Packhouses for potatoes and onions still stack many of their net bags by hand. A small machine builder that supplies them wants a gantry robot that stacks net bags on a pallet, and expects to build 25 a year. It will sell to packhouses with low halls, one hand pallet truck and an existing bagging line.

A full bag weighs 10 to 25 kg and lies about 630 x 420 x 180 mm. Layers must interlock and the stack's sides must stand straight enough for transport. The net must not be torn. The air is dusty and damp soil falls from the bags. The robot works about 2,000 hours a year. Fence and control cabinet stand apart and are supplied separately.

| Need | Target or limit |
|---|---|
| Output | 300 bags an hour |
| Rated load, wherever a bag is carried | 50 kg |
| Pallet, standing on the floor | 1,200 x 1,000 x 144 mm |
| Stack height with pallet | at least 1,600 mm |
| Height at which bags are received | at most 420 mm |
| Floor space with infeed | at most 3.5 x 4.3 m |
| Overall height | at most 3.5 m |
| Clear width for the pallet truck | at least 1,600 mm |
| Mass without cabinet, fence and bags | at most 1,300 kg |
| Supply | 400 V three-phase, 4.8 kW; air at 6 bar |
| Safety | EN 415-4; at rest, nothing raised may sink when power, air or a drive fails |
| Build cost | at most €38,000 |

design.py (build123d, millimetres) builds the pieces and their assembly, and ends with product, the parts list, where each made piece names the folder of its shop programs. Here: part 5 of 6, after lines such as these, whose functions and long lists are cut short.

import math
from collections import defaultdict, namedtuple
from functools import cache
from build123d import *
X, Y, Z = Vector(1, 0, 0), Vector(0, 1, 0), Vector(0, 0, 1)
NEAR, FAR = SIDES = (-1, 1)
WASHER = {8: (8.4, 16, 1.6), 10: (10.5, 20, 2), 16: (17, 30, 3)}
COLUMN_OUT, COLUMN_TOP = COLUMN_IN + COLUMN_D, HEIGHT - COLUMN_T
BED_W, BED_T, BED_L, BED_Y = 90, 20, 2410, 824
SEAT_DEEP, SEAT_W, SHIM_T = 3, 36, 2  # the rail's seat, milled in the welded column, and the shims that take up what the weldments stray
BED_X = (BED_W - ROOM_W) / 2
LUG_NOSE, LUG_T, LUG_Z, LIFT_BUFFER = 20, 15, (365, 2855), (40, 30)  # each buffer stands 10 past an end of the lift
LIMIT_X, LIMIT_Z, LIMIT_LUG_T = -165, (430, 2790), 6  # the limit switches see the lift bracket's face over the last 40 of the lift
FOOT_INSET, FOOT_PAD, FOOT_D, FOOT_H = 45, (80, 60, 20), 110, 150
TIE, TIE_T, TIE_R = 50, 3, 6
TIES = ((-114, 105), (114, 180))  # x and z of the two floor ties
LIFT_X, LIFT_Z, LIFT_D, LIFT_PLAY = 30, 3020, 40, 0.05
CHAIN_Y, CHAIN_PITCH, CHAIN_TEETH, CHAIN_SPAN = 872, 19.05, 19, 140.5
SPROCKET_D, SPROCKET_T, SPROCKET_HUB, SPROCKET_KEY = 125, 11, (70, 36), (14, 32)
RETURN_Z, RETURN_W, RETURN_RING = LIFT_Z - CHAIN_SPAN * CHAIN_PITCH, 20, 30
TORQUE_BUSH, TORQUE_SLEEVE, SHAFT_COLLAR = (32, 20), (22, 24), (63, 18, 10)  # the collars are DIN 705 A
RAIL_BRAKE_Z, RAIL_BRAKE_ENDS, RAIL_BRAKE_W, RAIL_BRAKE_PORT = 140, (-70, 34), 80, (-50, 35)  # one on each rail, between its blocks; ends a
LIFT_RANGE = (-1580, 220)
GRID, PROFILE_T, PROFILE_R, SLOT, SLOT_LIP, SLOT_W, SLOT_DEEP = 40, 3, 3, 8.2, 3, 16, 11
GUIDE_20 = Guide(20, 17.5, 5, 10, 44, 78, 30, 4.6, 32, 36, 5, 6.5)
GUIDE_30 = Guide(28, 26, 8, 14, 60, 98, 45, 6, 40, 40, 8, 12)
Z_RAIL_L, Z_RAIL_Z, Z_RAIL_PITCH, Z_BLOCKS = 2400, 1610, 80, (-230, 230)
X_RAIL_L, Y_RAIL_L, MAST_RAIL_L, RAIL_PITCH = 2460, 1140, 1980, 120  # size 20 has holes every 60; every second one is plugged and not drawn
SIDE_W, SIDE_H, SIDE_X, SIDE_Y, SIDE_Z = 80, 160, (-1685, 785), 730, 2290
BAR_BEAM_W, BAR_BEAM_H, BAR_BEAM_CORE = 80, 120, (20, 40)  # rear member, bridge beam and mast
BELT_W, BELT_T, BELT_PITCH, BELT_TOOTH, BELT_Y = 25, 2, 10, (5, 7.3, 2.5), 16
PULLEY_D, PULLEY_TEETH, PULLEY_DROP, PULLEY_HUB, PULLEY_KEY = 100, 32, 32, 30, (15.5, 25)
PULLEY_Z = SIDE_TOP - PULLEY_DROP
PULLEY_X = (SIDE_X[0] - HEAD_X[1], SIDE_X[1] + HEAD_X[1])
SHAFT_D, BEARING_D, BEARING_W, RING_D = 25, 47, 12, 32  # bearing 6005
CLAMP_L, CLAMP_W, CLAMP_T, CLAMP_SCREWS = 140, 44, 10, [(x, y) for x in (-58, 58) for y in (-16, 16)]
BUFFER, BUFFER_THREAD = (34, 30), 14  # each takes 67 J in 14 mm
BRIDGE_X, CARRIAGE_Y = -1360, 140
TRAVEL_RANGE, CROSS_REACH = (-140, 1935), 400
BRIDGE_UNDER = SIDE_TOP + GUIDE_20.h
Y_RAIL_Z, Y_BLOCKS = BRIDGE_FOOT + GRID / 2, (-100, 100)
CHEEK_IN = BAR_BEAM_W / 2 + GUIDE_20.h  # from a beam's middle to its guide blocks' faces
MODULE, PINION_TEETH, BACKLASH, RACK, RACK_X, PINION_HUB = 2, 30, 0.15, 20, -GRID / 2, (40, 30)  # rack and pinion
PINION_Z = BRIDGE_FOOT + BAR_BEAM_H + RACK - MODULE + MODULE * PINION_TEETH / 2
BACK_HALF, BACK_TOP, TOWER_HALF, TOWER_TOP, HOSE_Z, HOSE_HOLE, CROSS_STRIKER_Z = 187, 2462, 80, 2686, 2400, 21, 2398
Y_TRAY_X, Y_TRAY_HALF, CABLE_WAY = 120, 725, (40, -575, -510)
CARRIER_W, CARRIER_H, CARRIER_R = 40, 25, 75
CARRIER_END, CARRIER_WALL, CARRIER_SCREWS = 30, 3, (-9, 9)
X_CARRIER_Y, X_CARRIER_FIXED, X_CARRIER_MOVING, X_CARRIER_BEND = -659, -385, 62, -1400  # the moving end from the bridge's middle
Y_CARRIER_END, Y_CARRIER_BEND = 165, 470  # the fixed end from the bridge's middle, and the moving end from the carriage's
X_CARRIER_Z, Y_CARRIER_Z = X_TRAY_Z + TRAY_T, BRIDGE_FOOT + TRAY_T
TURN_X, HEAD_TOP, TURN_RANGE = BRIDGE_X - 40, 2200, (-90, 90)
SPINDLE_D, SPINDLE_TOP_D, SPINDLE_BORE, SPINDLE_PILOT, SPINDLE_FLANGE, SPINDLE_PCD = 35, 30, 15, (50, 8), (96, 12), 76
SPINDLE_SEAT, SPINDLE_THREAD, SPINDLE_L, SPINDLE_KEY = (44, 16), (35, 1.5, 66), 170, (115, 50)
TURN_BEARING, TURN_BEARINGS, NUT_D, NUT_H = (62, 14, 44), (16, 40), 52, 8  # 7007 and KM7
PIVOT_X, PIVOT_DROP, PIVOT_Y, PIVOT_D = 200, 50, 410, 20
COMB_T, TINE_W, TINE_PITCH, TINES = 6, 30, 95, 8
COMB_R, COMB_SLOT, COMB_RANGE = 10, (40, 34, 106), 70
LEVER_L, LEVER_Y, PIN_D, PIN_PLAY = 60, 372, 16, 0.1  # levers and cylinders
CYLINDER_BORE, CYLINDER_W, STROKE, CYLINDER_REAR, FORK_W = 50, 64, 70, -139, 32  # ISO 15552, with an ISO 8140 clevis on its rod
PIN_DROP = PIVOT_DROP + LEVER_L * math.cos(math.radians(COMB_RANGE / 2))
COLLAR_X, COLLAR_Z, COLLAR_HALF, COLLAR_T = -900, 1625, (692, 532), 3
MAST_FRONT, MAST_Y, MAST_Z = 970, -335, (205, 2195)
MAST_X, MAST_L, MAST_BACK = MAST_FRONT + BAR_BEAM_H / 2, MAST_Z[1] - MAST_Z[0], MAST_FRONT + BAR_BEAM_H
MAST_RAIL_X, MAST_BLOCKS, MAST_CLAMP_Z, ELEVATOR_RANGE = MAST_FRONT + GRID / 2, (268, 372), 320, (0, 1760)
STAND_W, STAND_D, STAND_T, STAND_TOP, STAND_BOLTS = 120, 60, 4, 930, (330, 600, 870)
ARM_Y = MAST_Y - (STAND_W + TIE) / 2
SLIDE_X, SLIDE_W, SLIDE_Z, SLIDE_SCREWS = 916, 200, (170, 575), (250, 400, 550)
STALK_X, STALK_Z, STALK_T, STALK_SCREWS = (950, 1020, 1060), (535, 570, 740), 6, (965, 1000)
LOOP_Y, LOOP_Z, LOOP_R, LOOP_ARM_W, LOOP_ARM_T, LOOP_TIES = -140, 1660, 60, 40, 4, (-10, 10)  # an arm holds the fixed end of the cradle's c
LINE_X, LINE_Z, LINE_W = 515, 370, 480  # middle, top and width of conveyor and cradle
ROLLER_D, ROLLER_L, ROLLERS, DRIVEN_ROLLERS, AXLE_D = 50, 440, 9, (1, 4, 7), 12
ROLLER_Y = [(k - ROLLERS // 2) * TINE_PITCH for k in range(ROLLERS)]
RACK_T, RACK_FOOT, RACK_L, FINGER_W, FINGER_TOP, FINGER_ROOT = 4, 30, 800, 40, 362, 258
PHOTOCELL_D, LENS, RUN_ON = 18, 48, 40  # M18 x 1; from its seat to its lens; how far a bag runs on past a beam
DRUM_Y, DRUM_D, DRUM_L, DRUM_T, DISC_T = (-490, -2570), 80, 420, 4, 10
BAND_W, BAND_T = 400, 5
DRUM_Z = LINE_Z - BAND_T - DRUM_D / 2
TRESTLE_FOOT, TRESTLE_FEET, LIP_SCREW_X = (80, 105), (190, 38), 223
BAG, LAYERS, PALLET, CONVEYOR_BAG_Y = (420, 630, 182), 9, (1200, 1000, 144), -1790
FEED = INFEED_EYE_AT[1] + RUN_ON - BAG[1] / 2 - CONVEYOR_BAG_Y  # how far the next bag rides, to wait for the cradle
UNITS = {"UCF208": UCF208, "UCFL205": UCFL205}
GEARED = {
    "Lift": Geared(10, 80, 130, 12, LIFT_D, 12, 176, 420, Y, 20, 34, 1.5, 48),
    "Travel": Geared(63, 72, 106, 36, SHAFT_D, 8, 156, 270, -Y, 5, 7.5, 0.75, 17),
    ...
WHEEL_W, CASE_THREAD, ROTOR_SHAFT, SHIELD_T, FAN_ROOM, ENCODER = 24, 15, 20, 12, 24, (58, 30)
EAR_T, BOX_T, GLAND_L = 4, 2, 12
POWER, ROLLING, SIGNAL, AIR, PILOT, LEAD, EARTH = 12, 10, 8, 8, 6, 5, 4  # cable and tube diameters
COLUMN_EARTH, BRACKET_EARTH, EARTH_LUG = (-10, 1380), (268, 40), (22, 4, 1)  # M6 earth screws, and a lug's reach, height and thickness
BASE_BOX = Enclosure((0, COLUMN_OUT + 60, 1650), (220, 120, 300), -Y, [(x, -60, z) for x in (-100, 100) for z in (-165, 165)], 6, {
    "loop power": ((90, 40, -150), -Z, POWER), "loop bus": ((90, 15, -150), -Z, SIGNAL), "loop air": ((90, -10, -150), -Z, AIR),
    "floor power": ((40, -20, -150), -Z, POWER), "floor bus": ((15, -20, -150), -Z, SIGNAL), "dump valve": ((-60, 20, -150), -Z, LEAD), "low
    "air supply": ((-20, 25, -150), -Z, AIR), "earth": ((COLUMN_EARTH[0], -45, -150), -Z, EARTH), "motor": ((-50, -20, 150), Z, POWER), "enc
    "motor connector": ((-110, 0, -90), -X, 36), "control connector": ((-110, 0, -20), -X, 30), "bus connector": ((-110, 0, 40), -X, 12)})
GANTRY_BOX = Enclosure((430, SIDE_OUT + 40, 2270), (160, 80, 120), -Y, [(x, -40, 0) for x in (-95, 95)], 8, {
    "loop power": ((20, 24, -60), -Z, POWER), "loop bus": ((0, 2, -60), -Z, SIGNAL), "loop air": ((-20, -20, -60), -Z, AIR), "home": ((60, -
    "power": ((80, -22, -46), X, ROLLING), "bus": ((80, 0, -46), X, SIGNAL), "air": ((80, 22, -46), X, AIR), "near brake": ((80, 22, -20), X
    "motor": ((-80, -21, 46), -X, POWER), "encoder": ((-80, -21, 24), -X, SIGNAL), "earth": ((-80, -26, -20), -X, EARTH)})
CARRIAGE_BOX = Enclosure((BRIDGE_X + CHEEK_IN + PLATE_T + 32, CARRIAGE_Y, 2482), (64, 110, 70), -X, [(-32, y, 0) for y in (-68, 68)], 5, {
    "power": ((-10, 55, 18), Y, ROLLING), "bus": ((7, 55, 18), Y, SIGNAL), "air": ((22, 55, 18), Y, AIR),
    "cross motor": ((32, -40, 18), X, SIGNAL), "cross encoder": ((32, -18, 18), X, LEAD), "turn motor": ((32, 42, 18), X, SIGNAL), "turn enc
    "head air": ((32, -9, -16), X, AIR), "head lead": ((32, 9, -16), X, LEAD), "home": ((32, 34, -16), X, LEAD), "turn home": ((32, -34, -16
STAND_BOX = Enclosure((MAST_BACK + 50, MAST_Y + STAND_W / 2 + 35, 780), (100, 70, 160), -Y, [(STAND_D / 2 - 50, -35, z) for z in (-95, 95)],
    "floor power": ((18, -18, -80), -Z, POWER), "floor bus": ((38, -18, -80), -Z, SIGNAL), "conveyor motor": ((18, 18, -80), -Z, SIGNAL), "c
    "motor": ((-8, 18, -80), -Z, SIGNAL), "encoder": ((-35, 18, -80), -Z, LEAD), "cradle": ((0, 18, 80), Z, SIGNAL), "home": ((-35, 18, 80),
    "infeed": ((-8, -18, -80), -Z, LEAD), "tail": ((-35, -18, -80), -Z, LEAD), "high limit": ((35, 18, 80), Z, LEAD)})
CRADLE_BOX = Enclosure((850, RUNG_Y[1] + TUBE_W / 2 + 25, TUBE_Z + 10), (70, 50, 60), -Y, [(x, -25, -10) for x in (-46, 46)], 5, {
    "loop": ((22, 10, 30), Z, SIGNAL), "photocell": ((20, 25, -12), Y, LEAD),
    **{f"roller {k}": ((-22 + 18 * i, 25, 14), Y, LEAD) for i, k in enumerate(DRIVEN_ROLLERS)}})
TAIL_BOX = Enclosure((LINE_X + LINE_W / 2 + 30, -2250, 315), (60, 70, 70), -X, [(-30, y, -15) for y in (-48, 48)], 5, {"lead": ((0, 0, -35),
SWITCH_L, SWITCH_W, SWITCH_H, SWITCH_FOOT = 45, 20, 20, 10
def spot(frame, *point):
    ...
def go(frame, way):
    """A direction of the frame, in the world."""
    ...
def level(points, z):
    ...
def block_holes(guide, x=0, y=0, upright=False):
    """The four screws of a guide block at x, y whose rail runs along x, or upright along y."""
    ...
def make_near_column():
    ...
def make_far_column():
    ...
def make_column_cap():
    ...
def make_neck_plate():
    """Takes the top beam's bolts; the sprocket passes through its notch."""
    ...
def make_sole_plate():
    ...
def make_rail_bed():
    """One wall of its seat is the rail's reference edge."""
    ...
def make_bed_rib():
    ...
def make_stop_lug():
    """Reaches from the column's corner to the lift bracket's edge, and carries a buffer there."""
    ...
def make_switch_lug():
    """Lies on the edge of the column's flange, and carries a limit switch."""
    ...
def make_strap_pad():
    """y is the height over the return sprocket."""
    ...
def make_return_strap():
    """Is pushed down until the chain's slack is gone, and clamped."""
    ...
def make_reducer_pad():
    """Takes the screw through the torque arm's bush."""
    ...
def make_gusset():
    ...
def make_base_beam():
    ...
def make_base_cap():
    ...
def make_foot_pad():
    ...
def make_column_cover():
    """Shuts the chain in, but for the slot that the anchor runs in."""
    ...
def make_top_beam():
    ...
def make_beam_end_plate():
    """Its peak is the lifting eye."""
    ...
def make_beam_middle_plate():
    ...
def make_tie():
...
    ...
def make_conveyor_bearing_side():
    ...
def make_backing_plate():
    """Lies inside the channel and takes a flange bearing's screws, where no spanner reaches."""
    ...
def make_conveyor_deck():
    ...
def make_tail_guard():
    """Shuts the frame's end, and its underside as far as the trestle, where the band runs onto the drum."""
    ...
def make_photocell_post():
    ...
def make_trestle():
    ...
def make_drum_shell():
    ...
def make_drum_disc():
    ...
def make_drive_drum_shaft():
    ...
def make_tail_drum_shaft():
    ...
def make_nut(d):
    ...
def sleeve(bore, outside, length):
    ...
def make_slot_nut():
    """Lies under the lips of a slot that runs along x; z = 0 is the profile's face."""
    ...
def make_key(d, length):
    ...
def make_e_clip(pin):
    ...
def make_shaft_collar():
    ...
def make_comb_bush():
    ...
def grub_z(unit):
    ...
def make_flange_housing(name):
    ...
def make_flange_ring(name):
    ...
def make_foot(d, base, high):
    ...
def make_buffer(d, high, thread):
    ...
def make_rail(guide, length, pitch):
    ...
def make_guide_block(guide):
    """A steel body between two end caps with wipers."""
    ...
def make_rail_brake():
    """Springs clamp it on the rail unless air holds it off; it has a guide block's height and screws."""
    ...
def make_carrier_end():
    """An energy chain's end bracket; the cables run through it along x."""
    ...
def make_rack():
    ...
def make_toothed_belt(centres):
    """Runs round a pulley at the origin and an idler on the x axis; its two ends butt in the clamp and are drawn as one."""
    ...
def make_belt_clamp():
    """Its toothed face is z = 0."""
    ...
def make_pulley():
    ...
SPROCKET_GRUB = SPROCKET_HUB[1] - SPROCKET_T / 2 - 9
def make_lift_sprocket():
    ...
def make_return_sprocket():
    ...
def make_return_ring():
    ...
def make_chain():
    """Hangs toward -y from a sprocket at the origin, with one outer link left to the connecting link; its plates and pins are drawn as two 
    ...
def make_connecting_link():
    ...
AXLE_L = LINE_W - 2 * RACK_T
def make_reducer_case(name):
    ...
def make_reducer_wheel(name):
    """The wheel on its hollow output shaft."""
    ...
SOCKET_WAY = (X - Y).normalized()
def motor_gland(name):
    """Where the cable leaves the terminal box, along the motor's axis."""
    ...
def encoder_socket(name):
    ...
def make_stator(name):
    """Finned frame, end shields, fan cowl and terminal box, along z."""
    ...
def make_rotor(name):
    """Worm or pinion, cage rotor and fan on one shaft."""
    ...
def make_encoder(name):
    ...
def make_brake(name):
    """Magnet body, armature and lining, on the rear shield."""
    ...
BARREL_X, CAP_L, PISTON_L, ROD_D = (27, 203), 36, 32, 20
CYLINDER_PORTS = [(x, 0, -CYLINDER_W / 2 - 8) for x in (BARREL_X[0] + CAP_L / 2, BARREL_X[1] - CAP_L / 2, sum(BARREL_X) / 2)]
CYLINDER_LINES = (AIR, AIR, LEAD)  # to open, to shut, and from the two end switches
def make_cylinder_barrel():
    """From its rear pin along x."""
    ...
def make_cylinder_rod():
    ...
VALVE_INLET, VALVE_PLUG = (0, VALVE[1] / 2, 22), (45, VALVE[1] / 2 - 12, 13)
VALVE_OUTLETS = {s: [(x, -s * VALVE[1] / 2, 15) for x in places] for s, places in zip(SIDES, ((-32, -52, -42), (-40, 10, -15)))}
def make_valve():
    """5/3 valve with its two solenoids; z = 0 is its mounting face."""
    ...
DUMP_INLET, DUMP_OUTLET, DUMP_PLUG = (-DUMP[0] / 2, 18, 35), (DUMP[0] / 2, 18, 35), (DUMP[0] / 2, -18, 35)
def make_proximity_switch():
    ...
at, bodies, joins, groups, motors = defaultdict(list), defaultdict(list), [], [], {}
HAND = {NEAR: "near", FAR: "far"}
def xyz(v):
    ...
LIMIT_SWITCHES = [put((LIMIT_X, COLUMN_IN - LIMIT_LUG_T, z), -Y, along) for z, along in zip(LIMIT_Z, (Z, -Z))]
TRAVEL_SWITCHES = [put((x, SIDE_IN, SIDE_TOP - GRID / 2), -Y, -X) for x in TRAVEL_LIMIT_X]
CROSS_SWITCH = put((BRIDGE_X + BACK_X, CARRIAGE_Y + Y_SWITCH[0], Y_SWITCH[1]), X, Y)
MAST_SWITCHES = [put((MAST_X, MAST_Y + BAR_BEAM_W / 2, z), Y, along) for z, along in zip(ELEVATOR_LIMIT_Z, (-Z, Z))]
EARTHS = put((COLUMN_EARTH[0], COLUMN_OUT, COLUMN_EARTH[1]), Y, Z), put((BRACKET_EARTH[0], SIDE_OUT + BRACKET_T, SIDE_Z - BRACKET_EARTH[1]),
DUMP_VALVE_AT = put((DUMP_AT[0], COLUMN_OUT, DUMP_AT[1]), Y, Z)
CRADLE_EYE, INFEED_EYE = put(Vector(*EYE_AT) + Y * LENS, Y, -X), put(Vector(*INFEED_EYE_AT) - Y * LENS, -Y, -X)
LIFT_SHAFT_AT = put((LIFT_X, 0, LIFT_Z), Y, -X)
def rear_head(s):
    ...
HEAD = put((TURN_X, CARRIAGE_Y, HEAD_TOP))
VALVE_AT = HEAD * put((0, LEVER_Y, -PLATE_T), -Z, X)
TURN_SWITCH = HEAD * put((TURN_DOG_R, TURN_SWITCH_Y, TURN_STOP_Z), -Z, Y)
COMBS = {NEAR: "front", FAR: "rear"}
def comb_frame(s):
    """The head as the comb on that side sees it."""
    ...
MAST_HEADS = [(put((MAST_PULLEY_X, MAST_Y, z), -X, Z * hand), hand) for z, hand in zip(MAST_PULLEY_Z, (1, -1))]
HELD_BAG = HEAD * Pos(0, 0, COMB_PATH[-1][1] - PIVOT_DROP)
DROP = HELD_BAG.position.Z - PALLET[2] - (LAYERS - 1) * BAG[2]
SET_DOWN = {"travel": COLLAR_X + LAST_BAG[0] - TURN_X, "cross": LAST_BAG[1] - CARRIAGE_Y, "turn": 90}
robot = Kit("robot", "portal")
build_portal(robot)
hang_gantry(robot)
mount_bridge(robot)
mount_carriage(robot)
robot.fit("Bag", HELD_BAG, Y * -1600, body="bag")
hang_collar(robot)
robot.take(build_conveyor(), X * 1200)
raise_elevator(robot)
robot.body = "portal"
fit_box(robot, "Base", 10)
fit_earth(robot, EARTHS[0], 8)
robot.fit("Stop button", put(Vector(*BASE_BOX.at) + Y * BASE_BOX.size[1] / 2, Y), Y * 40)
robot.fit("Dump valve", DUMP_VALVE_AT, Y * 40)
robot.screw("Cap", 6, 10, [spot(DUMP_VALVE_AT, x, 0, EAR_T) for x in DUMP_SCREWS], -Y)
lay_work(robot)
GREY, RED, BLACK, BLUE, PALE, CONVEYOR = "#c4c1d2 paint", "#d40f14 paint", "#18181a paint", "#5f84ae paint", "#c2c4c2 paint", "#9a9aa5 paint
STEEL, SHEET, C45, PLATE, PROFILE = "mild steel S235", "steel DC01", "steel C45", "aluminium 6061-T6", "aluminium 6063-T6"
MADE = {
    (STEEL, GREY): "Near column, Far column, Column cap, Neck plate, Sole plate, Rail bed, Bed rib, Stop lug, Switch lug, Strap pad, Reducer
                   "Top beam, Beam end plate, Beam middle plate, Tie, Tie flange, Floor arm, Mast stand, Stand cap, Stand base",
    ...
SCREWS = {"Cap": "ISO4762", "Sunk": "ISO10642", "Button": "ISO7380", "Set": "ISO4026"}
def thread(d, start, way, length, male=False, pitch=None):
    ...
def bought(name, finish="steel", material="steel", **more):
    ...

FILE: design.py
def geared_pieces(name):
    g = GEARED[name]
    kind = "helical-bevel" if name == "Lift" else "worm"
    unit = f"{name.lower()} geared motor, {kind} reducer {g.ratio}:1, 400 V {g.kw} kW, thermal protector, multi-turn absolute encoder" + (f", {g.brake} N m spring brake" if g.brake else "")
    kinds = {"reducer case": (BLUE, "aluminium A380"), "reducer wheel": (), "stator": (BLUE,), "rotor": (), "encoder": ("black plastic", PLATE), "brake": ()}
    parts = {f"{name} {part}": bought(unit, *look) for part, look in kinds.items() if f"{name} {part}" in at}
    parts[f"{name} reducer case"]["grams"], parts[f"{name} stator"]["grams"] = 300 * g.kg, 400 * g.kg
    if name == "Turn":
        parts["Turn reducer case"]["threads"] = [thread(g.screw, (x, y, z), way, CASE_THREAD) for x, y in TURN_SCREWS for z, way in ((0, Z), (g.stand + g.thick, -Z))]
    return parts


def guide_pieces(name, guide, length):
    braked = guide == GUIDE_30
    unit = f"linear guide size {30 if braked else 20}, {length} long, two blocks with wipers" + ", and a 3300 N rail brake that springs close and 6 bar opens" * braked
    threads = [thread(guide.screw, (x, y, guide.h), -Z, guide.thread) for x, y in block_holes(guide)]
    pieces = {f"{name} rail": bought(unit), f"{name} block": bought(unit, "blackened steel", threads=threads)}
    return pieces | {"Rail brake": bought(unit, threads=threads)} if braked else pieces


def flange_pieces(name):
    unit = UNITS[name]
    return {f"{name} housing": bought(f"flange ball bearing {name}", BLUE, "cast iron"),
            f"{name} ring": bought(f"flange ball bearing {name}", threads=[thread(unit.grub, (unit.ring / 2, 0, grub_z(unit)), -X, (unit.ring - unit.bore) / 2)])}


def roller_pieces(name, unit, grams):
    return {f"{name} axle": bought(unit, grams=grams, threads=[thread(8, (0, 0, s * AXLE_L / 2), Z * -s, 15) for s in SIDES]), f"{name} tube": bought(unit, "zinc steel", grams=850)}

def all_pieces():
    pieces = {name: {"folder": name.lower().replace(" ", "_"), "material": material, "finish": finish} for (material, finish), names in MADE.items() for name in names.split(", ")}
    nut_z = TURN_BEARINGS[1] + TURN_BEARING[1]
    pieces["Spindle"]["threads"] = [thread(SPINDLE_D, (0, 0, nut_z - 1), Z, SPINDLE_THREAD[2] - nut_z - 1, True, SPINDLE_THREAD[1])]
    for name in at:
        kind, *_, size = name.split() * 2
        if " screw " in name:
            pieces[name] = {"bought": f"{SCREWS[kind]} {size}"}
        elif kind == "Nut":
            pieces[name] = {"bought": f"ISO4032 {size}"}
        elif kind == "Washer":
            pieces[name] = {"bought": f"ISO7089 {size}"}
        elif kind == "Key":
            width, length = size.split("x")
            pieces[name] = bought(f"parallel key DIN 6885 A {width} x {7 if width == '8' else 8} x {length}")
    for name in GEARED:
        pieces |= geared_pieces(name)
    for name, guide, length in (("Lift", GUIDE_30, Z_RAIL_L), ("Travel", GUIDE_20, X_RAIL_L), ("Cross", GUIDE_20, Y_RAIL_L), ("Elevator", GUIDE_20, MAST_RAIL_L)):
        pieces |= guide_pieces(name, guide, length)
    for name in UNITS:
        pieces |= flange_pieces(name)
    pieces |= roller_pieces("Motor roller", "conveyor roller 50 x 440 with brushless motor 24 V 50 W and thermal protector", 1400)
    pieces |= roller_pieces("Idle roller", "conveyor roller 50 x 440 on ball bearings", 450)
    base_box = ("connector box IP65 with keyed sockets: 24 poles 500 V 16 A and earth for six motors, 24 poles for 24 V 20 A, brakes and stop circuit, M12 for the fieldbus; "
                "with fieldbus module, fuse, earth terminal and two-channel stop button")
    tail_box, bush = "emergency stop station IP65, two channels, 24 V", "rubber-metal bush 12 x 32 x 20 / 24"
    cylinder = f"pneumatic cylinder ISO 15552, {CYLINDER_BORE} x {STROKE}, with rod clevis, rear clevis MP2, end cushions, a one-way flow control with pilot-operated check valve in each port and two end switches"
    return pieces | {
        "E-clip": {"bought": f"DIN6799 {CLEVIS_PIN.groove}"},
        "Rear clip": {"bought": f"DIN6799 {REAR_PIN.groove}"},
        "Slot nut": bought("slot nut 8, M8", "zinc steel", threads=[thread(8, (0, 0, -SLOT_LIP), -Z, SLOT_DEEP - SLOT_LIP - 0.5)]),
        "Bearing 6005 inner ring": {"bought": "BEARING 6005"},
        "Bearing 6005 outer ring": {"bought": "BEARING 6005"},
        "Bearing 7007 inner ring": bought("angular contact ball bearing 7007, sealed"),
        "Bearing 7007 outer ring": bought("angular contact ball bearing 7007, sealed"),
        "Locknut": bought("locknut KM7, self-locking", threads=[thread(SPINDLE_D, (0, 0, 0), Z, NUT_H, pitch=SPINDLE_THREAD[1])]),
        "Comb bush": bought("flanged polymer bush 20 x 23 x 21.5", "dark grey plastic", "acetal (POM)"),
        "Foot M20": bought("levelling foot M20, 110 across, with anchor holes", BLACK, grams=750, threads=[thread(20, (0, 0, FOOT_H), -Z, FOOT_H - 0.3 * FOOT_D, True)]),
        "Foot M12": bought("levelling foot M12, 80 across, with anchor holes", BLACK, grams=260, threads=[thread(12, (0, 0, TRESTLE_FOOT[1]), -Z, TRESTLE_FOOT[1] - 0.3 * TRESTLE_FOOT[0], True)]),
        "Lift buffer": bought("rubber buffer 40 x 30, M10", "black rubber", "rubber", grams=65, threads=[thread(10, (0, 0, 0), -Z, 20, True)]),
        "Buffer": bought("elastomer profile damper 34 x 30, M6, 67 J", "black rubber", "rubber", grams=25, threads=[thread(6, (0, 0, 0), -Z, 12, True)]),
        "Rack": bought(f"gear rack module {MODULE}, 20 x 20 x {Y_RAIL_L}, hardened, counterbored to order", "blackened steel"),
        "Travel belt": bought("toothed belt 25 AT10, steel cord, open length 5580, in matched pairs", "black rubber", "TPU", grams=860),
        "Elevator belt": bought("toothed belt 25 AT10, steel cord, open length 4620", "black rubber", "TPU", grams=710),
        "Belt clamp": bought(f"clamp plate for 25 AT10, {CLAMP_L} x {CLAMP_W}, tapped to order", "aluminium", PLATE, threads=[thread(5, p, -Z, BELT_T + CLAMP_T) for p in level(CLAMP_SCREWS, BELT_T)]),
        "Pulley": bought(f"toothed pulley AT10, {PULLEY_TEETH} teeth, bore 25 H7, keyway in line with a tooth gap", "aluminium", PLATE),
        "Chain": bought(f"roller chain 12B-1, {2 * CHAIN_SPAN + CHAIN_TEETH - 1:.0f} links, in matched pairs", "blackened steel", grams=6550),
        "Connecting link": bought("connecting link 12B-1, pins extended on both sides, with spacer rings", "blackened steel"),
        "Torque bush": bought(bush, "black rubber", "rubber", grams=35),
        "Torque bush sleeve": bought(bush),
        "Shaft collar": bought("shaft collar DIN 705 A 40", threads=[thread(SHAFT_COLLAR[2], (SHAFT_COLLAR[0] / 2, 0, SHAFT_COLLAR[1] / 2), -X, (SHAFT_COLLAR[0] - LIFT_D) / 2)]),
        "Energy chain end": bought(f"end bracket of an energy chain {CARRIER_W} x {CARRIER_H}, radius {CARRIER_R}, with strain relief", "black plastic", "PA6-GF30"),
        "Lift sprocket": bought(f"sprocket 12B-1, {CHAIN_TEETH} teeth hardened, bore 40 H7, keyway in line with a tooth gap", threads=[thread(8, (-SPROCKET_HUB[0] / 2, 0, SPROCKET_GRUB), X, (SPROCKET_HUB[0] - LIFT_D) / 2)]),
        "Return sprocket": bought(f"idler sprocket 12B-1, {CHAIN_TEETH} teeth, on a sealed ball bearing"),
        "Return sprocket ring": bought(f"idler sprocket 12B-1, {CHAIN_TEETH} teeth, on a sealed ball bearing"),
        "Conveyor band": bought(f"rubber conveyor belt {BAND_W} x {BAND_T}, laced endless", "#8f8f9c rubber", "rubber"),
        "Cylinder barrel": bought(cylinder, "aluminium", PLATE, grams=1350),
        "Cylinder rod": bought(cylinder, grams=800),
        "Valve": bought("5/3 solenoid valve 24 V 2 x 2 W, centre exhausted, with a sensor splitter", "aluminium", PLATE, grams=450),
        "Dump valve": bought("3/2 soft-start and exhaust valve 24 V 3 W, normally exhausting, lockable", "aluminium", PLATE, grams=600),
        "Proximity switch": bought("inductive proximity switch 24 V, non-flush, 8 mm, with plug", "#e0b020 plastic", "PBT-GF30", grams=50),
        "Photocell": bought("photoelectric sensor M18, 24 V, right-angle optic, background suppression to 600 mm, with plug", "black plastic", "PBT-GF30", grams=60, threads=[thread(PHOTOCELL_D, (0, 0, 0), -Z, 40, True, 1)]),
        "Earth lug": bought("ring terminal M6 for 6 mm2", "zinc steel", "copper"),
        "Base box": bought(base_box, GREY, grams=5200),
        "Stop button": bought(base_box, "#d40f14 plastic", "PA6", grams=90),
        "Tail box": bought(tail_box, "#e0b020 plastic", "PC", grams=160),
        "Tail button": bought(tail_box, "#d40f14 plastic", "PA6", grams=90),
        "Gantry box": bought("terminal box IP65 with keyed sockets, fieldbus input module and a 3/2 valve 24 V for the rail brakes, 160 x 120 x 80", GREY, PLATE, grams=1300),
        "Carriage box": bought("terminal box IP65 with keyed sockets and fieldbus input and output module, 110 x 70 x 64", GREY, PLATE, grams=550),
        "Stand box": bought("terminal box IP65 with keyed sockets and fieldbus input module, 160 x 100 x 70", GREY, PLATE, grams=700),
        "Cradle box": bought("roller driver 24 V for three rollers, IP65", GREY, PLATE, grams=300),
        "Pallet": bought("pallet 1200 x 1000", "pine", "pine", prop=True, grams=25000),
        "Bag": bought("net bag of potatoes, 25 kg", "#8a6534 plastic", "fabric", prop=True, grams=25000),
    }


# ---------------------------------------------------------------- axes


def joint(name, kind, on, moves, point, axis, limits=None, **more):
    return {"name": name, "type": kind, "on": on, "moves": moves, "at": xyz(point), "axis": xyz(axis), **({"range": list(limits)} if limits else {}), **more}


def spins(body, on, point, axis):
    return joint(body, "hinge", on, body, point, axis)


COMB_JOINTS = [f"{name} comb" for name in COMBS.values()]
CARRIERS = {"Lift": "portal", "Travel": "gantry", "Cross": "carriage", "Turn": "carriage", "Elevator": "portal", "Conveyor": "portal"}
OUTPUTS = {"Lift": "lift shaft", "Travel": "cross shaft", "Cross": "pinion", "Turn": "turn", "Elevator": "elevator shaft", "Conveyor": "conveyor"}


def all_joints():
    joints = [
        joint("lift", "slide", "portal", "gantry", (BED_X, 0, SIDE_Z), Z, LIFT_RANGE),
        joint("travel", "slide", "gantry", "bridge", (BRIDGE_X, 0, BRIDGE_UNDER), X, TRAVEL_RANGE),
        joint("cross", "slide", "bridge", "carriage", (BRIDGE_X, CARRIAGE_Y, Y_RAIL_Z), Y, [s * CROSS_REACH - CARRIAGE_Y for s in SIDES],
              after={"travel": COLLAR_X - TURN_X}),  # beside the collar's hangers the controller's zones allow less of the stroke
        joint("turn", "hinge", "carriage", "head", spot(HEAD, 0, 0, sum(TURN_BEARINGS) / 2), Z, TURN_RANGE),
        joint("elevator", "slide", "portal", "cradle", (MAST_RAIL_X, MAST_Y, MAST_CLAMP_Z), Z, ELEVATOR_RANGE),
        joint("conveyor", "hinge", "portal", "drive drum", (LINE_X, DRUM_Y[0], DRUM_Z), -X),
        joint("drop", "slide", "head", "bag", HELD_BAG.position, -Z, (0, DROP), loose=True, after=SET_DOWN | dict.fromkeys(COMB_JOINTS, COMB_RANGE)),
        joint("feed", "slide", "portal", "next bag", (LINE_X, CONVEYOR_BAG_Y, LINE_Z), Y, (0, FEED), loose=True),
        spins("tail drum", "portal", (LINE_X, DRUM_Y[1], DRUM_Z), -X),
        spins("lift shaft", "portal", LIFT_SHAFT_AT.position, Y),
        spins("cross shaft", "gantry", (PULLEY_X[0], 0, PULLEY_Z), Y),
        spins("pinion", "carriage", (BRIDGE_X, CARRIAGE_Y, PINION_Z), X),
        spins("elevator shaft", "portal", MAST_HEADS[0][0].position, Y),
        spins("elevator idler", "portal", MAST_HEADS[1][0].position, Y)]
    for s in SIDES:
        frame, name = comb_frame(s), COMBS[s]
        rear = spot(frame, CYLINDER_REAR, LEVER_Y, -PIN_DROP)
        joints += [spins(f"{HAND[s]} return", "portal", (LIFT_X, s * CHAIN_Y, RETURN_Z), Y), spins(f"{HAND[s]} idler", "gantry", rear_head(s)[0].position, Y),
                   joint(f"{name} comb", "hinge", "head", f"{name} comb", spot(frame, PIVOT_X, 0, -PIVOT_DROP), Y * -s, (0, COMB_RANGE)),
                   joint(f"{name} barrel", "hinge", "head", f"{name} barrel", rear, Y * s),
                   joint(f"{name} rod", "slide", f"{name} barrel", f"{name} rod", rear + X * s * BARREL_X[1], X * s, (0, STROKE))]
    joints += [spins(f"roller {k + 1}", "cradle", (LINE_X, y, ROLLER_Z), -X) for k, y in enumerate(ROLLER_Y)]
    return joints + [spins(f"{name.lower()} rotor", CARRIERS[name], motor.position, go(motor, Z)) for name, motor in motors.items()]


def all_couples():
    def belt(follows, drive, first, second, band):
        return {"follows": follows, "drive": drive, "between": [first, second], "belt": band}

    couples = [
        belt("elevator shaft", "elevator", "Belt clamp-3", "Pulley-3", "Elevator belt-1"),
        belt("elevator idler", "elevator shaft", "Idler roller-3", "Pulley-3", "Elevator belt-1"),
        belt("tail drum", "conveyor", "Drum shell-2", "Drum shell-1", "Conveyor band-1"),
        {"follows": "pinion", "drive": "cross", "ratio": -360 / (math.pi * MODULE * PINION_TEETH), "between": ["Pinion-1", "Rack-1"]}]
    for n, s in enumerate(SIDES, 1):
        couples += [belt("lift shaft", "lift", f"Connecting link-{n}", f"Lift sprocket-{n}", f"Chain-{n}"),
                    belt(f"{HAND[s]} return", "lift shaft", f"Return sprocket-{n}", f"Lift sprocket-{n}", f"Chain-{n}"),
                    belt("cross shaft", "travel", f"Belt clamp-{n}", f"Pulley-{n}", f"Travel belt-{n}"),
                    belt(f"{HAND[s]} idler", "cross shaft", f"Idler roller-{n}", f"Pulley-{n}", f"Travel belt-{n}")]
    return couples + [{"follows": f"{name.lower()} rotor", "drive": OUTPUTS[name], "ratio": g.ratio, "between": [f"{name} rotor-1", f"{name} reducer wheel-1"], "unit": True} for name, g in GEARED.items()]


def conveyed(share):
    """The drum's turn and the next bag's place, so far along its ride."""
    return {"conveyor": round(share * FEED * 360 / (math.pi * (DRUM_D + 2 * BAND_T))), "feed": round(share * FEED)}


def all_drives():
    """Rated and peak output in N or N m, speed in mm or degrees a second."""
    def geared(name, rated, peak, speed):
        return {"joint": name.lower(), "by": [f"{name} stator-1", f"{name} rotor-1"], "rated": rated, "peak": peak, "speed": speed, "brake": GEARED[name].brake > 0}

    drives = [geared("Lift", 5600, 9000, 250), geared("Travel", 540, 1000, 1200), geared("Cross", 360, 650, 800), geared("Turn", 38, 70, 168),
              geared("Elevator", 1300, 2000, 1000), geared("Conveyor", 30, 55, 560)]
    drives += [{"joint": f"{COMBS[s]} comb", "by": [f"Cylinder barrel-{n}", f"Cylinder rod-{n}"], "rated": 48, "peak": 58, "speed": 175} for n, s in enumerate(SIDES, 1)]
    return drives + [{"joint": f"roller {k + 1}", "by": [f"Motor roller axle-{n}", f"Motor roller tube-{n}"], "rated": 2, "peak": 4, "speed": 900} for n, k in enumerate(DRIVEN_ROLLERS, 1)]


# ---------------------------------------------------------------- cables and air
#
# Rails, all from the cabinet, through the base box's three keyed connectors:
#   motor connector: 400 V three-phase, 16 A breaker, from six inverters with safe torque off, rated 1.5 times their motors' current; 18 poles, and earth in every power cable
#   control connector: 24 V, 20 A, for sensors, encoders and fieldbus modules; switched 24 V for valves and rollers; four brake outputs; the stop circuit's two channels; 16 poles
#   bus connector: the fieldbus, to a module in each of the base, gantry, carriage and stand boxes; each motor's thermal protector goes to an input of the nearest
#   air, 6 bar, through the dump valve: the combs and the two rail brakes
# Lift motor 3.4 A and its brake: inverter 1, base box, motor cable. Encoder, both limit switches and the dump valve: base box.
# Travel 1.9 A, cross 1.1 A and turn 0.6 A, with the travel and cross brakes: inverters 2 to 4, by the 18-core hanging cable to the gantry box and the 12-core rolling one to the carriage box.
#   Their encoders, travel's two limit switches, the home switches of cross and turn, the combs' valve and the cylinders' end switches: the modules in those boxes, by the bus cable with its 24 V pair.
#   The rail brakes: the valve in the gantry box, which holds them open only while the lift runs. Together they hold 6600 N, against 4200 N of gantry and load.
# Elevator 3.4 A with its brake, and conveyor 1.1 A: inverters 5 and 6, by the floor power cable and the stand box. Encoders: its module.
#.
# Rollers, 3 x 2.1 A: the driver on the cradle, by the floor power cable's switched pair and the hanging cable.
# All encoders are absolute, so no axis makes a homing run: the home and limit switches check them. Inside its limit switches the lift creeps at 50 mm/s. While the lift runs, the elevator keeps to half speed.
# Travel and elevator pass a limit switch toward its end at 800 and 300 mm/s at most; if one is faster there, or its encoder disagrees, its torque is taken off and its brake drops.
# The two stop buttons are in series, with two channels each, on the safety relay. It brakes all inverters on a 0.3 s ramp, then takes their torque off, drops the four motor brakes
#   and cuts the switched 24 V: the rollers stop, the air is dumped, the rail brakes close, and the combs' valve centres, so that the check valves in the cylinders' ports keep the combs where they are.
# Portal and gantry each have an earth lead to a screw of their own; the motors and boxes are earthed through their cables.
# The robot works inside a fence with a light curtain; they and the cabinet stand apart


def route(d, *stretches, finish="black rubber", radius=4):
    """stretches: a body and the corners that it holds; each corner is rounded at so many diameters, or at the radius that follows its coordinates."""
    corners = [(body, Vector(*tuple(p)[:3]), (*p, radius * d)[3]) for body, *points in stretches for p in points]
    ways = [(b[1] - a[1]).normalized() for a, b in zip(corners, corners[1:])]
    through = [(*corners[0][:2], ways[0])]
    for (body, corner, r), before, after in zip(corners[1:], ways, ways[1:]):
        reach = r * math.tan(math.radians(before.get_angle(after)) / 2)
        through += [(body, corner - before * reach, before), (body, corner + after * reach, after)]
    through.append((*corners[-1][:2], ways[-1]))
    kept = [b for a, b in zip([None] + through, through) if not a or (b[1] - a[1]).length > 1]
    return {"d": d, "finish": finish, "through": [[body, xyz(point), xyz(way)] for body, point, way in kept]}


def gland(box, name, out=0):
    """A gland's root, or a point so far out from it."""
    point, way, _ = box.glands[name]
    return Vector(*box.at) + Vector(*point) + way * out


def reach_in(box, name, out):
    return gland(box, name, out), gland(box, name)


def from_motor(name, out):
    return [spot(motors[name], motor_gland(name) + Z * k) for k in (-GLAND_L, out)]


def from_encoder(name, out):
    return [spot(motors[name], encoder_socket(name) + SOCKET_WAY * k) for k in (-GLAND_L, out)]


def moved(point, x=None, y=None, z=None):
    return Vector(*(old if new is None else new for old, new in zip(point, (x, y, z))))


AIR_TUBE, EARTH_WIRE = "#3a78c8 plastic", "#8fb52a plastic"


def portal_cables():
    low, high = (spot(switch, -SWITCH_W / 2, 0, SWITCH_FOOT / 2) for switch in LIMIT_SWITCHES)
    beside, behind, over_arm = LIMIT_X, COLUMN_OUT + 20, TIES[0][1] + TIE / 2 + 7
    motor, encoder = from_motor("Lift", 280), from_encoder("Lift", 18)
    cables = [
        route(POWER, ("portal", *motor, *reach_in(BASE_BOX, "motor", 450))),
        route(LEAD, ("portal", *encoder, encoder[1] - Z * 60, *reach_in(BASE_BOX, "encoder", 500)), radius=3.5),
        route(LEAD, ("portal", high, high + Z * 35, moved(high + Z * 35, y=behind), (beside, behind, 2050), *reach_in(BASE_BOX, "high limit", 100))),
        route(LEAD, ("portal", low, low - Z * 35, moved(low - Z * 35, y=CHAIN_Y), (beside, CHAIN_Y, 650), (beside, behind, 650), (beside, behind, 1250), *reach_in(BASE_BOX, "low limit", 100)))]
    for name, d, port, finish in (("air supply", AIR, DUMP_OUTLET, AIR_TUBE), ("dump valve", LEAD, DUMP_PLUG, "black rubber")):
        start = spot(DUMP_VALVE_AT, port)
        cables.append(route(d, ("portal", start, start + Z * 50, *reach_in(BASE_BOX, name, 190)), finish=finish))
    eye, button = spot(INFEED_EYE, 0, 0, 15), gland(TAIL_BOX, "lead", 45)
    for name, z, points in (("infeed", 80, (eye, eye - Y * 30)), ("tail", 66, (gland(TAIL_BOX, "lead"), button, moved(button, y=eye.Y - 80)))):
        end, x, y = gland(STAND_BOX, name), MAST_BACK + 2 * STAND_D, ARM_Y - TIE / 2 - 6
        cables.append(route(LEAD, ("portal", *points, moved(points[-1], z=z), (eye.X, y, z), (x, y, z), (x, end.Y, z), moved(end, z=z), end)))
    for name, d, over_base, turn, x, y in (("floor power", POWER, 230, 260, 165, ARM_Y - 4), ("floor bus", SIGNAL, 212, 240, 146, ARM_Y - 19)):
        start, end, z = gland(BASE_BOX, name), gland(STAND_BOX, name), TIES[1][1]
        cables.append(route(d, ("portal", start, moved(start, z=over_base), moved(start, turn, z=over_base), (turn, 860, over_base), (x, 700, z), (x, -220, z), (x, -320, over_arm),
                                (x, y, over_arm), (end.X, y, over_arm), moved(end, z=over_arm), end)))
    for name, d, start, x, z in (("conveyor motor", SIGNAL, from_motor("Conveyor", 50), 30, 110), ("conveyor encoder", LEAD, from_encoder("Conveyor", 25), 10, 95)):
        end, y = gland(STAND_BOX, name), ARM_Y - TIE / 2 - 6
        cables.append(route(d, ("portal", *start, moved(start[1], x), moved(start[1], x, z=z), (x, y, z), (end.X + 20, y, z), moved(end, z=z), end)))
    encoder, over_stand = from_encoder("Elevator", 30), reach_in(STAND_BOX, "high limit", 130)
    home, top = (spot(switch, -SWITCH_W / 2, 0, SWITCH_FOOT / 2) for switch in MAST_SWITCHES)
    lug, tie = spot(EARTHS[0], EARTH_LUG[0] / 2 + 2, 0, EARTH_LUG[1]), gland(STAND_BOX, "home", 100)
    return cables + [
        route(EARTH, ("portal", lug, lug + Z * 35, *reach_in(BASE_BOX, "earth", 35)), finish=EARTH_WIRE),
        route(SIGNAL, ("portal", *from_motor("Elevator", 195), *reach_in(STAND_BOX, "motor", 80))),
        route(LEAD, ("portal", *encoder, encoder[1] + Z * 45, *reach_in(STAND_BOX, "encoder", 110))),
        route(LEAD, ("portal", home, moved(home, z=tie.Z), moved(tie, y=home.Y), *reach_in(STAND_BOX, "home", 100))),
        route(LEAD, ("portal", top, moved(top, z=over_stand[0].Z), moved(over_stand[0], y=top.Y), *over_stand))]


def travel_loop(lane):
    """The travel chain's fixed end, and its bend and moving end; lane: aside from its middle."""
    y, low = X_CARRIER_Y - lane, X_CARRIER_Z + CARRIER_H / 2
    bend = [(X_CARRIER_BEND - CARRIER_R, y, z, CARRIER_R) for z in (low, low + 2 * CARRIER_R)]
    return Vector(X_CARRIER_FIXED - CARRIER_END / 2, y, low), bend, Vector(BRIDGE_X + X_CARRIER_MOVING - CARRIER_END / 2, y, low + 2 * CARRIER_R)


def cross_loop(lane):
    x, low = BRIDGE_X + Y_TRAY_X + lane, Y_CARRIER_Z + CARRIER_H / 2
    bend = [(x, Y_CARRIER_BEND + CARRIER_R, z, CARRIER_R) for z in (low, low + 2 * CARRIER_R)]
    return Vector(x, Y_CARRIER_END + CARRIER_END / 2, low), bend, Vector(x, CARRIAGE_Y + Y_CARRIER_END + CARRIER_END / 2, low + 2 * CARRIER_R)


def brake_tubes():
    """From the rail brakes along the side beams; the near one crosses under the rear member."""
    (x, z), end, rear = RAIL_BRAKE_PORT, gland(GANTRY_BOX, "near brake"), PULLEY_X[1] + 34
    near, far = (Vector(BED_X + RAIL_BRAKE_W / 2, s * (BED_Y + SEAT_DEEP - z), SIDE_Z + RAIL_BRAKE_Z + x) for s in SIDES)
    under, top = gland(GANTRY_BOX, "air").Z, gland(GANTRY_BOX, "far brake")
    return [route(PILOT, ("gantry", far, moved(far, top.X), top), finish=AIR_TUBE),
            route(PILOT, ("gantry", near, moved(near, top.X), moved(near, top.X, z=under), moved(near, rear, z=under), (rear, end.Y + 22, under), (end.X + 200, end.Y + 22, under),
                          *reach_in(GANTRY_BOX, "near brake", 80)), finish=AIR_TUBE)]


def moving_cables():
    """Power, bus and air: a hanging loop to the gantry, then an energy chain in each tray, with a bend of 7.5 power cables."""
    cables = brake_tubes()
    for (fixed, bend, moving), on, moves in ((travel_loop(0), "gantry", "bridge"), (cross_loop(0), "bridge", "carriage")):
        cables.append(route(CARRIER_H, (on, fixed), (moves, *bend, moving), finish="black plastic"))
    for k, (name, lane, finish) in enumerate((("power", -10, "black rubber"), ("bus", 1, "#2f8a4a rubber"), ("air", 11, AIR_TUBE))):
        start, end, d = gland(BASE_BOX, f"loop {name}"), gland(GANTRY_BOX, f"loop {name}"), BASE_BOX.glands[f"loop {name}"][2]
        cables.append(route(d, ("portal", start, moved(start, z=1200), moved(end, z=1200)), ("gantry", end), finish=finish, radius=180 / d))
        start, end, d, rear = gland(GANTRY_BOX, name), gland(CARRIAGE_BOX, name), GANTRY_BOX.glands[name][2], PULLEY_X[1] - 25 + 22 * k
        (x_fixed, x_bend, x_moving), (y_fixed, y_bend, y_moving) = travel_loop(lane), cross_loop(lane)
        under, drop = moved(x_moving, y_fixed.X), end.Y + 55
        cables.append(route(d, ("gantry", start, moved(start, rear), moved(start, rear, x_fixed.Y), x_fixed + X * 150),
                            ("bridge", *x_bend, under, moved(under, y=CABLE_WAY[1] - 20), moved(y_fixed, y=CABLE_WAY[2] - 10)),
                            ("carriage", *y_bend, moved(y_moving, y=drop), moved(end, y=drop), end), finish=finish, radius=3.2))
    encoder, home = from_encoder("Travel", 40), spot(TRAVEL_SWITCHES[1], SWITCH_L - SWITCH_W / 2, 0, SWITCH_H / 2)
    front = spot(TRAVEL_SWITCHES[0], -SWITCH_W / 2, 0, SWITCH_FOOT / 2)
    drop, front_drop = (gland(GANTRY_BOX, name, 34) for name in ("home", "front limit"))
    return cables + [
        route(EARTH, ("gantry", spot(EARTHS[1], EARTH_LUG[0] / 2 + 2, 0, EARTH_LUG[1]), gland(GANTRY_BOX, "earth")), finish=EARTH_WIRE),
        route(POWER, ("gantry", *from_motor("Travel", 205), *reach_in(GANTRY_BOX, "motor", 1500))),
        route(SIGNAL, ("gantry", *encoder, encoder[1] + X * 125, *reach_in(GANTRY_BOX, "encoder", 1450))),
        route(LEAD, ("gantry", home, moved(home, drop.X), moved(drop, y=home.Y), drop, gland(GANTRY_BOX, "home"))),
        route(LEAD, ("gantry", front, moved(front, front_drop.X), moved(front_drop, y=front.Y), front_drop, gland(GANTRY_BOX, "front limit")))]


def carriage_cables():
    def to_box(d, name, out, *points):
        corner = gland(CARRIAGE_BOX, name, out)
        return route(d, ("carriage", *points, moved(corner, y=points[-1].Y), corner, gland(CARRIAGE_BOX, name)))

    cross, turn, home = from_encoder("Cross", 30), from_encoder("Turn", 25), spot(CROSS_SWITCH, -SWITCH_W / 2, 0, SWITCH_FOOT / 2)
    lead = spot(TURN_SWITCH, -SWITCH_W / 2, 0, SWITCH_FOOT / 2)
    cables = [
        to_box(LEAD, "turn home", 33, lead, lead - Y * 50, moved(lead - Y * 50, gland(CARRIAGE_BOX, "turn home", 33).X)),
        to_box(SIGNAL, "cross motor", 84, *from_motor("Cross", 41)),
        to_box(LEAD, "cross encoder", 109, *cross, cross[1] - Y * 45),
        to_box(SIGNAL, "turn motor", 49, *from_motor("Turn", 36)),
        to_box(LEAD, "turn encoder", 69, *turn, turn[1] + Y * 47),
        to_box(LEAD, "home", 33, home, home - Y * 25, moved(home - Y * 25, gland(CARRIAGE_BOX, "home", 33).X))]
    for name, d, dy, end, finish in (("head air", AIR, -3, spot(VALVE_AT, VALVE_INLET), AIR_TUBE), ("head lead", LEAD, 4, spot(VALVE_AT, VALVE_PLUG), "black rubber")):
        corner, y = gland(CARRIAGE_BOX, name, 42), CARRIAGE_Y + dy
        cables.append(route(d, ("carriage", gland(CARRIAGE_BOX, name), corner, (corner.X, y, HOSE_Z), (TURN_X, y, HOSE_Z)),
                            ("head", (TURN_X, y, end.Z), moved(end, y=y + 110), end), finish=finish, radius=3.5))
    for s in SIDES:
        barrel, out = at["Cylinder barrel"][s > 0], CARRIAGE_Y + s * (LEVER_Y + 75)
        for outlet, port, d in zip(VALVE_OUTLETS[s], CYLINDER_PORTS, CYLINDER_LINES):
            start, end = spot(VALVE_AT, outlet), spot(barrel, port)
            cables.append(route(d, ("head", start, moved(start, y=out)), (f"{COMBS[s]} barrel", moved(end, y=out), end), finish=AIR_TUBE if d == AIR else "black rubber"))
        (x0, _, z), (x1, _, _) = CYLINDER_PORTS[:2]
        for up in SIDES:  # each port's line opens the other port's check valve
            pilot = [spot(barrel, x, up * aside, z + 3) for x, aside in ((x0, 8), (x0, 34), (x1, 34), (x1, 8))]
            cables.append(route(PILOT, (f"{COMBS[s]} barrel", *pilot), finish=AIR_TUBE))
    return cables


def cradle_cables():
    """The loop hangs from the arm on the mast."""
    behind, hang_x, top, bottom, stalk = MAST_BACK + 10, MAST_BACK - SIGNAL / 2 - 2, LOOP_Z + 60, 620, MAST_Y + CHEEK_IN + SIGNAL / 2 + 2
    beside, up, down, over = MAST_Y + BAR_BEAM_W / 2 + 10, STALK_X[2] - 10, STALK_X[1] - 40, STALK_Z[2] + 35
    eye, under, outside = spot(CRADLE_EYE, 0, 0, 15), FINGER_ROOT + 6, MAST_Y + SLIDE_W / 2 + 10
    cables = [
        route(SIGNAL, ("portal", *reversed(reach_in(STAND_BOX, "cradle", 140)), (behind, beside, 1150), (behind, beside, top), (hang_x, LOOP_Y, top)),
              ("cradle", (hang_x, LOOP_Y, bottom, LOOP_R), (up, stalk, bottom, LOOP_R), (up, stalk, over), (down, stalk, over), (down, outside, 600), (down, outside, 480), *reach_in(CRADLE_BOX, "loop", 130))),
        route(LEAD, ("cradle", eye, eye + Y * 30, *[(x, eye.Y + dy, TUBE_TOP + 10) for x, dy in ((eye.X, 30), (eye.X - 45, 30), (eye.X - 45, -100))], *reach_in(CRADLE_BOX, "photocell", 200)))]
    for k in DRIVEN_ROLLERS:
        x, y, end = LINE_X + (ROLLER_L + AXLE_L) / 4, ROLLER_Y[k], gland(CRADLE_BOX, f"roller {k}")
        gap, back = y + TINE_PITCH / 2, max(y + TINE_PITCH / 2, end.Y + 45)
        cables.append(route(LEAD, ("cradle", (x, y, ROLLER_Z - AXLE_D / 2), (x, y, under), (x, gap, under), (end.X, gap, under), *[(end.X, back, under)] * (back > gap), moved(end, y=back), end)))
    return cables


def all_cables():
    return portal_cables() + moving_cables() + carriage_cables() + cradle_cables()


if __name__ == "__main__":
    assembly = Compound(children=[
        *[place * make_near_column() for place in at["Near column"]],  # Near column
        *[place * make_bed_rib() for place in at["Bed rib"]],  # Bed rib
        *[place * make_rail_bed() for place in at["Rail bed"]],  # Rail bed
        *[place * make_strap_pad() for place in at["Strap pad"]],  # Strap pad
        *[place * make_neck_plate() for place in at["Neck plate"]],  # Neck plate
        *[place * make_sole_plate() for place in at["Sole plate"]],  # Sole plate
        *[place * make_column_cap() for place in at["Column cap"]],  # Column cap
        *[place * make_stop_lug() for place in at["Stop lug"]],  # Stop lug
        *[place * make_switch_lug() for place in at["Switch lug"]],  # Switch lug
        *[place * make_base_beam() for place in at["Base beam"]],  # Base beam
        *[place * make_gusset() for place in at["Gusset"]],  # Gusset
        *[place * make_base_cap() for place in at["Base cap"]],  # Base cap

        *[place * make_foot_pad() for place in at["Foot pad"]],  # Foot pad
        *[place * make_return_strap() for place in at["Return strap"]],  # Return strap
        *[place * make_tie() for place in at["Tie"]],  # Tie
        *[place * make_tie_flange() for place in at["Tie flange"]],  # Tie flange
        *[place * make_tie_shim() for place in at["Tie shim"]],  # Tie shim
        *[place * make_floor_arm() for place in at["Floor arm"]],  # Floor arm
        *[place * make_mast_stand() for place in at["Mast stand"]],  # Mast stand
        *[place * make_stand_cap() for place in at["Stand cap"]],  # Stand cap
        *[place * make_stand_base() for place in at["Stand base"]],  # Stand base
        *[place * make_top_beam() for place in at["Top beam"]],  # Top beam
        *[place * make_beam_middle_plate() for place in at["Beam middle plate"]],  # Beam middle plate
        *[place * make_beam_end_plate() for place in at["Beam end plate"]],  # Beam end plate
        *[place * make_lift_shaft() for place in at["Lift shaft"]],  # Lift shaft
        *[place * make_far_column() for place in at["Far column"]],  # Far column
        *[place * make_reducer_pad() for place in at["Reducer pad"]],  # Reducer pad
        *[place * make_torque_arm() for place in at["Torque arm"]],  # Torque arm
        *[place * make_chain_anchor() for place in at["Chain anchor"]],  # Chain anchor
        *[place * make_column_cover() for place in at["Column cover"]],  # Column cover
        *[place * make_rear_member() for place in at["Rear member"]],  # Rear member
        *[place * make_near_rear_plate() for place in at["Near rear plate"]],  # Near rear plate
        *[place * make_far_rear_plate() for place in at["Far rear plate"]],  # Far rear plate
        *[place * make_side_beam() for place in at["Side beam"]],  # Side beam
        *[place * make_travel_slot_bar() for place in at["Travel slot bar"]],  # Travel slot bar
        *[place * make_lift_bracket() for place in at["Lift bracket"]],  # Lift bracket
        *[place * make_block_shim() for place in at["Block shim"]],  # Block shim
        *[place * make_front_corner_plate() for place in at["Front corner plate"]],  # Front corner plate
        *[place * make_front_member() for place in at["Front member"]],  # Front member
        *[place * make_left_belt_head() for place in at["Left belt head"]],  # Left belt head
        *[place * make_right_belt_head() for place in at["Right belt head"]],  # Right belt head
        *[place * make_idler_axle() for place in at["Idler axle"]],  # Idler axle
        *[place * make_idler_roller() for place in at["Idler roller"]],  # Idler roller
        *[place * make_idler_spacer() for place in at["Idler spacer"]],  # Idler spacer
        *[place * make_end_washer() for place in at["End washer"]],  # End washer
        *[place * make_cross_shaft() for place in at["Cross shaft"]],  # Cross shaft
        *[place * make_jack_block() for place in at["Jack block"]],  # Jack block
        *[place * make_head_cover() for place in at["Head cover"]],  # Head cover
        *[place * make_pulley_spacer() for place in at["Pulley spacer"]],  # Pulley spacer
        *[place * make_motor_cover() for place in at["Motor cover"]],  # Motor cover
        *[place * make_travel_tray() for place in at["Travel tray"]],  # Travel tray
        *[place * make_bridge_beam() for place in at["Bridge beam"]],  # Bridge beam
        *[place * make_bridge_slot_bar() for place in at["Bridge slot bar"]],  # Bridge slot bar
        *[place * make_end_block() for place in at["End block"]],  # End block
        *[place * make_bridge_shoe() for place in at["Bridge shoe"]],  # Bridge shoe
        *[place * make_striker() for place in at["Striker"]],  # Striker
        *[place * make_carrier_spacer() for place in at["Carrier spacer"]],  # Carrier spacer
        *[place * make_carrier_arm() for place in at["Carrier arm"]],  # Carrier arm
        *[place * make_dog_bar() for place in at["Dog bar"]],  # Dog bar
        *[place * make_travel_clamp_spacer() for place in at["Travel clamp spacer"]],  # Travel clamp spacer
        *[place * make_carriage_back() for place in at["Carriage back"]],  # Carriage back
        *[place * make_head_plate() for place in at["Head plate"]],  # Head plate
        *[place * make_spindle() for place in at["Spindle"]],  # Spindle
        *[place * make_comb_shaft() for place in at["Comb shaft"]],  # Comb shaft
        *[place * make_comb() for place in at["Comb"]],  # Comb
        *[place * make_comb_lever() for place in at["Comb lever"]],  # Comb lever
        *[place * make_pivot_block() for place in at["Pivot block"]],  # Pivot block
        *[place * make_cylinder_post() for place in at["Cylinder post"]],  # Cylinder post
        *[place * make_clevis_pin() for place in at["Clevis pin"]],  # Clevis pin
        *[place * make_rear_pin() for place in at["Rear pin"]],  # Rear pin
        *[place * make_stop_pin() for place in at["Stop pin"]],  # Stop pin
        *[place * make_turn_stop() for place in at["Turn stop"]],  # Turn stop
        *[place * make_spindle_housing() for place in at["Spindle housing"]],  # Spindle housing
        *[place * make_carriage_floor() for place in at["Carriage floor"]],  # Carriage floor
        *[place * make_carriage_hanger() for place in at["Carriage hanger"]],  # Carriage hanger
        *[place * make_cross_tray() for place in at["Cross tray"]],  # Cross tray
        *[place * make_switch_dog() for place in at["Switch dog"]],  # Switch dog
        *[place * make_pinion_shaft() for place in at["Pinion shaft"]],  # Pinion shaft
        *[place * make_pinion() for place in at["Pinion"]],  # Pinion
        *[place * make_hood() for place in at["Hood"]],  # Hood
        *[place * make_hood_lid() for place in at["Hood lid"]],  # Hood lid
        *[place * make_collar_side() for place in at["Collar side"]],  # Collar side
        *[place * make_collar_end() for place in at["Collar end"]],  # Collar end
        *[place * make_collar_entry() for place in at["Collar entry"]],  # Collar entry
        *[place * make_entry_rib() for place in at["Entry rib"]],  # Entry rib
        *[place * make_collar_rib() for place in at["Collar rib"]],  # Collar rib
        *[place * make_hanger_cheek() for place in at["Hanger cheek"]],  # Hanger cheek
        *[place * make_hanger_web() for place in at["Hanger web"]],  # Hanger web
        *[place * make_hanger_top() for place in at["Hanger top"]],  # Hanger top
        *[place * make_conveyor_deck() for place in at["Conveyor deck"]],  # Conveyor deck
        *[place * make_conveyor_motor_side() for place in at["Conveyor motor side"]],  # Conveyor motor side
        *[place * make_drive_drum_shaft() for place in at["Drive drum shaft"]],  # Drive drum shaft
        *[place * make_drum_disc() for place in at["Drum disc"]],  # Drum disc
        *[place * make_drum_shell() for place in at["Drum shell"]],  # Drum shell
        *[place * make_tail_drum_shaft() for place in at["Tail drum shaft"]],  # Tail drum shaft
        *[place * make_conveyor_bearing_side() for place in at["Conveyor bearing side"]],  # Conveyor bearing side
        *[place * make_backing_plate() for place in at["Backing plate"]],  # Backing plate
        *[place * make_trestle() for place in at["Trestle"]],  # Trestle
        *[place * make_tail_guard() for place in at["Tail guard"]],  # Tail guard
        *[place * make_photocell_post() for place in at["Photocell post"]],  # Photocell post
        *[place * make_mast() for place in at["Mast"]],  # Mast
        *[place * make_mast_slot_bar() for place in at["Mast slot bar"]],  # Mast slot bar
        *[place * make_splice_plate() for place in at["Splice plate"]],  # Splice plate
        *[place * make_splice_cover() for place in at["Splice cover"]],  # Splice cover
        *[place * make_elevator_shaft() for place in at["Elevator shaft"]],  # Elevator shaft
        *[place * make_slide_cheek() for place in at["Slide cheek"]],  # Slide cheek
        *[place * make_cable_stalk() for place in at["Cable stalk"]],  # Cable stalk
        *[place * make_loop_arm() for place in at["Loop arm"]],  # Loop arm
        *[place * make_elevator_clamp_spacer() for place in at["Elevator clamp spacer"]],  # Elevator clamp spacer
        *[place * make_cradle_tube() for place in at["Cradle tube"]],  # Cradle tube
        *[place * make_cradle_rung() for place in at["Cradle rung"]],  # Cradle rung
        *[place * make_cradle_arm() for place in at["Cradle arm"]],  # Cradle arm
        *[place * make_slide_plate() for place in at["Slide plate"]],  # Slide plate
        *[place * make_bag_stop() for place in at["Bag stop"]],  # Bag stop
        *[place * make_cradle_end() for place in at["Cradle end"]],  # Cradle end
        *[place * make_photocell_arm() for place in at["Photocell arm"]],  # Photocell arm
        *[place * make_roller_rack() for place in at["Roller rack"]],  # Roller rack
        *[place * make_stop_block() for place in at["Stop block"]],  # Stop block
        *[place * make_foot(20, FOOT_D, FOOT_H) for place in at["Foot M20"]],  # Foot M20
        *[place * make_nut(20) for place in at["Nut M20"]],  # Nut M20
        *[place * make_rail(GUIDE_30, Z_RAIL_L, Z_RAIL_PITCH) for place in at["Lift rail"]],  # Lift rail
        *[place * make_guide_block(GUIDE_30) for place in at["Lift block"]],  # Lift block
        *[place * make_rail_brake() for place in at["Rail brake"]],  # Rail brake
        *[place * make_buffer(*LIFT_BUFFER, 10) for place in at["Lift buffer"]],  # Lift buffer
        *[place * sleeve(*WASHER[16]) for place in at["Washer M16"]],  # Washer M16
        *[place * make_return_sprocket() for place in at["Return sprocket"]],  # Return sprocket
        *[place * make_return_ring() for place in at["Return sprocket ring"]],  # Return sprocket ring
        *[place * make_flange_housing("UCF208") for place in at["UCF208 housing"]],  # UCF208 housing
        *[place * make_flange_ring("UCF208") for place in at["UCF208 ring"]],  # UCF208 ring
        *[place * make_key(LIFT_D, 32) for place in at["Key 12x32"]],  # Key 12x32
        *[place * make_lift_sprocket() for place in at["Lift sprocket"]],  # Lift sprocket
        *[place * make_proximity_switch() for place in at["Proximity switch"]],  # Proximity switch
        *[place * make_key(LIFT_D, 80) for place in at["Key 12x80"]],  # Key 12x80
        *[place * make_reducer_case("Lift") for place in at["Lift reducer case"]],  # Lift reducer case
        *[place * make_reducer_wheel("Lift") for place in at["Lift reducer wheel"]],  # Lift reducer wheel
        *[place * make_stator("Lift") for place in at["Lift stator"]],  # Lift stator
        *[place * make_rotor("Lift") for place in at["Lift rotor"]],  # Lift rotor
        *[place * make_encoder("Lift") for place in at["Lift encoder"]],  # Lift encoder
        *[place * make_brake("Lift") for place in at["Lift brake"]],  # Lift brake
        *[place * make_connecting_link() for place in at["Connecting link"]],  # Connecting link
        *[place * make_chain_keeper() for place in at["Chain keeper"]],  # Chain keeper
        *[place * sleeve(*WASHER[10]) for place in at["Washer M10"]],  # Washer M10
        *[place * make_shaft_collar() for place in at["Shaft collar"]],  # Shaft collar
        *[place * sleeve(TORQUE_SLEEVE[0], TORQUE_BUSH[0] + 0.04, TORQUE_BUSH[1]) for place in at["Torque bush"]],  # Torque bush
        *[place * sleeve(12.1, *TORQUE_SLEEVE) for place in at["Torque bush sleeve"]],  # Torque bush sleeve
        *[place * make_chain() for place in at["Chain"]],  # Chain
        *[place * make_slot_nut() for place in at["Slot nut"]],  # Slot nut
        *[place * make_rail(GUIDE_20, X_RAIL_L, RAIL_PITCH) for place in at["Travel rail"]],  # Travel rail
        *[place * make_guide_block(GUIDE_20) for place in at["Travel block"]],  # Travel block
        *[place * make_buffer(*BUFFER, 6) for place in at["Buffer"]],  # Buffer
        *[place * sleeve(SHAFT_D, RING_D, BEARING_W) for place in at["Bearing 6005 inner ring"]],  # Bearing 6005 inner ring
        *[place * sleeve(RING_D, BEARING_D, BEARING_W) for place in at["Bearing 6005 outer ring"]],  # Bearing 6005 outer ring
        *[place * make_key(SHAFT_D, 25) for place in at["Key 8x25"]],  # Key 8x25
        *[place * make_pulley() for place in at["Pulley"]],  # Pulley
        *[place * make_toothed_belt(PULLEY_X[1] - PULLEY_X[0]) for place in at["Travel belt"]],  # Travel belt
        *[place * make_nut(6) for place in at["Nut M6"]],  # Nut M6
        *[place * make_key(SHAFT_D, 50) for place in at["Key 8x50"]],  # Key 8x50
        *[place * make_reducer_case("Travel") for place in at["Travel reducer case"]],  # Travel reducer case
        *[place * make_reducer_wheel("Travel") for place in at["Travel reducer wheel"]],  # Travel reducer wheel
        *[place * make_stator("Travel") for place in at["Travel stator"]],  # Travel stator
        *[place * make_rotor("Travel") for place in at["Travel rotor"]],  # Travel rotor
        *[place * make_encoder("Travel") for place in at["Travel encoder"]],  # Travel encoder
        *[place * make_brake("Travel") for place in at["Travel brake"]],  # Travel brake
        *[place * make_carrier_end() for place in at["Energy chain end"]],  # Energy chain end
        *[place * make_nut(5) for place in at["Nut M5"]],  # Nut M5
        *[place * make_rail(GUIDE_20, Y_RAIL_L, RAIL_PITCH) for place in at["Cross rail"]],  # Cross rail
        *[place * make_guide_block(GUIDE_20) for place in at["Cross block"]],  # Cross block
        *[place * make_rack() for place in at["Rack"]],  # Rack
        *[place * make_belt_clamp() for place in at["Belt clamp"]],  # Belt clamp
        *[place * make_valve() for place in at["Valve"]],  # Valve
        *[place * make_comb_bush() for place in at["Comb bush"]],  # Comb bush
        *[place * make_cylinder_barrel() for place in at["Cylinder barrel"]],  # Cylinder barrel
        *[place * make_cylinder_rod() for place in at["Cylinder rod"]],  # Cylinder rod
        *[place * make_e_clip(CLEVIS_PIN) for place in at["E-clip"]],  # E-clip
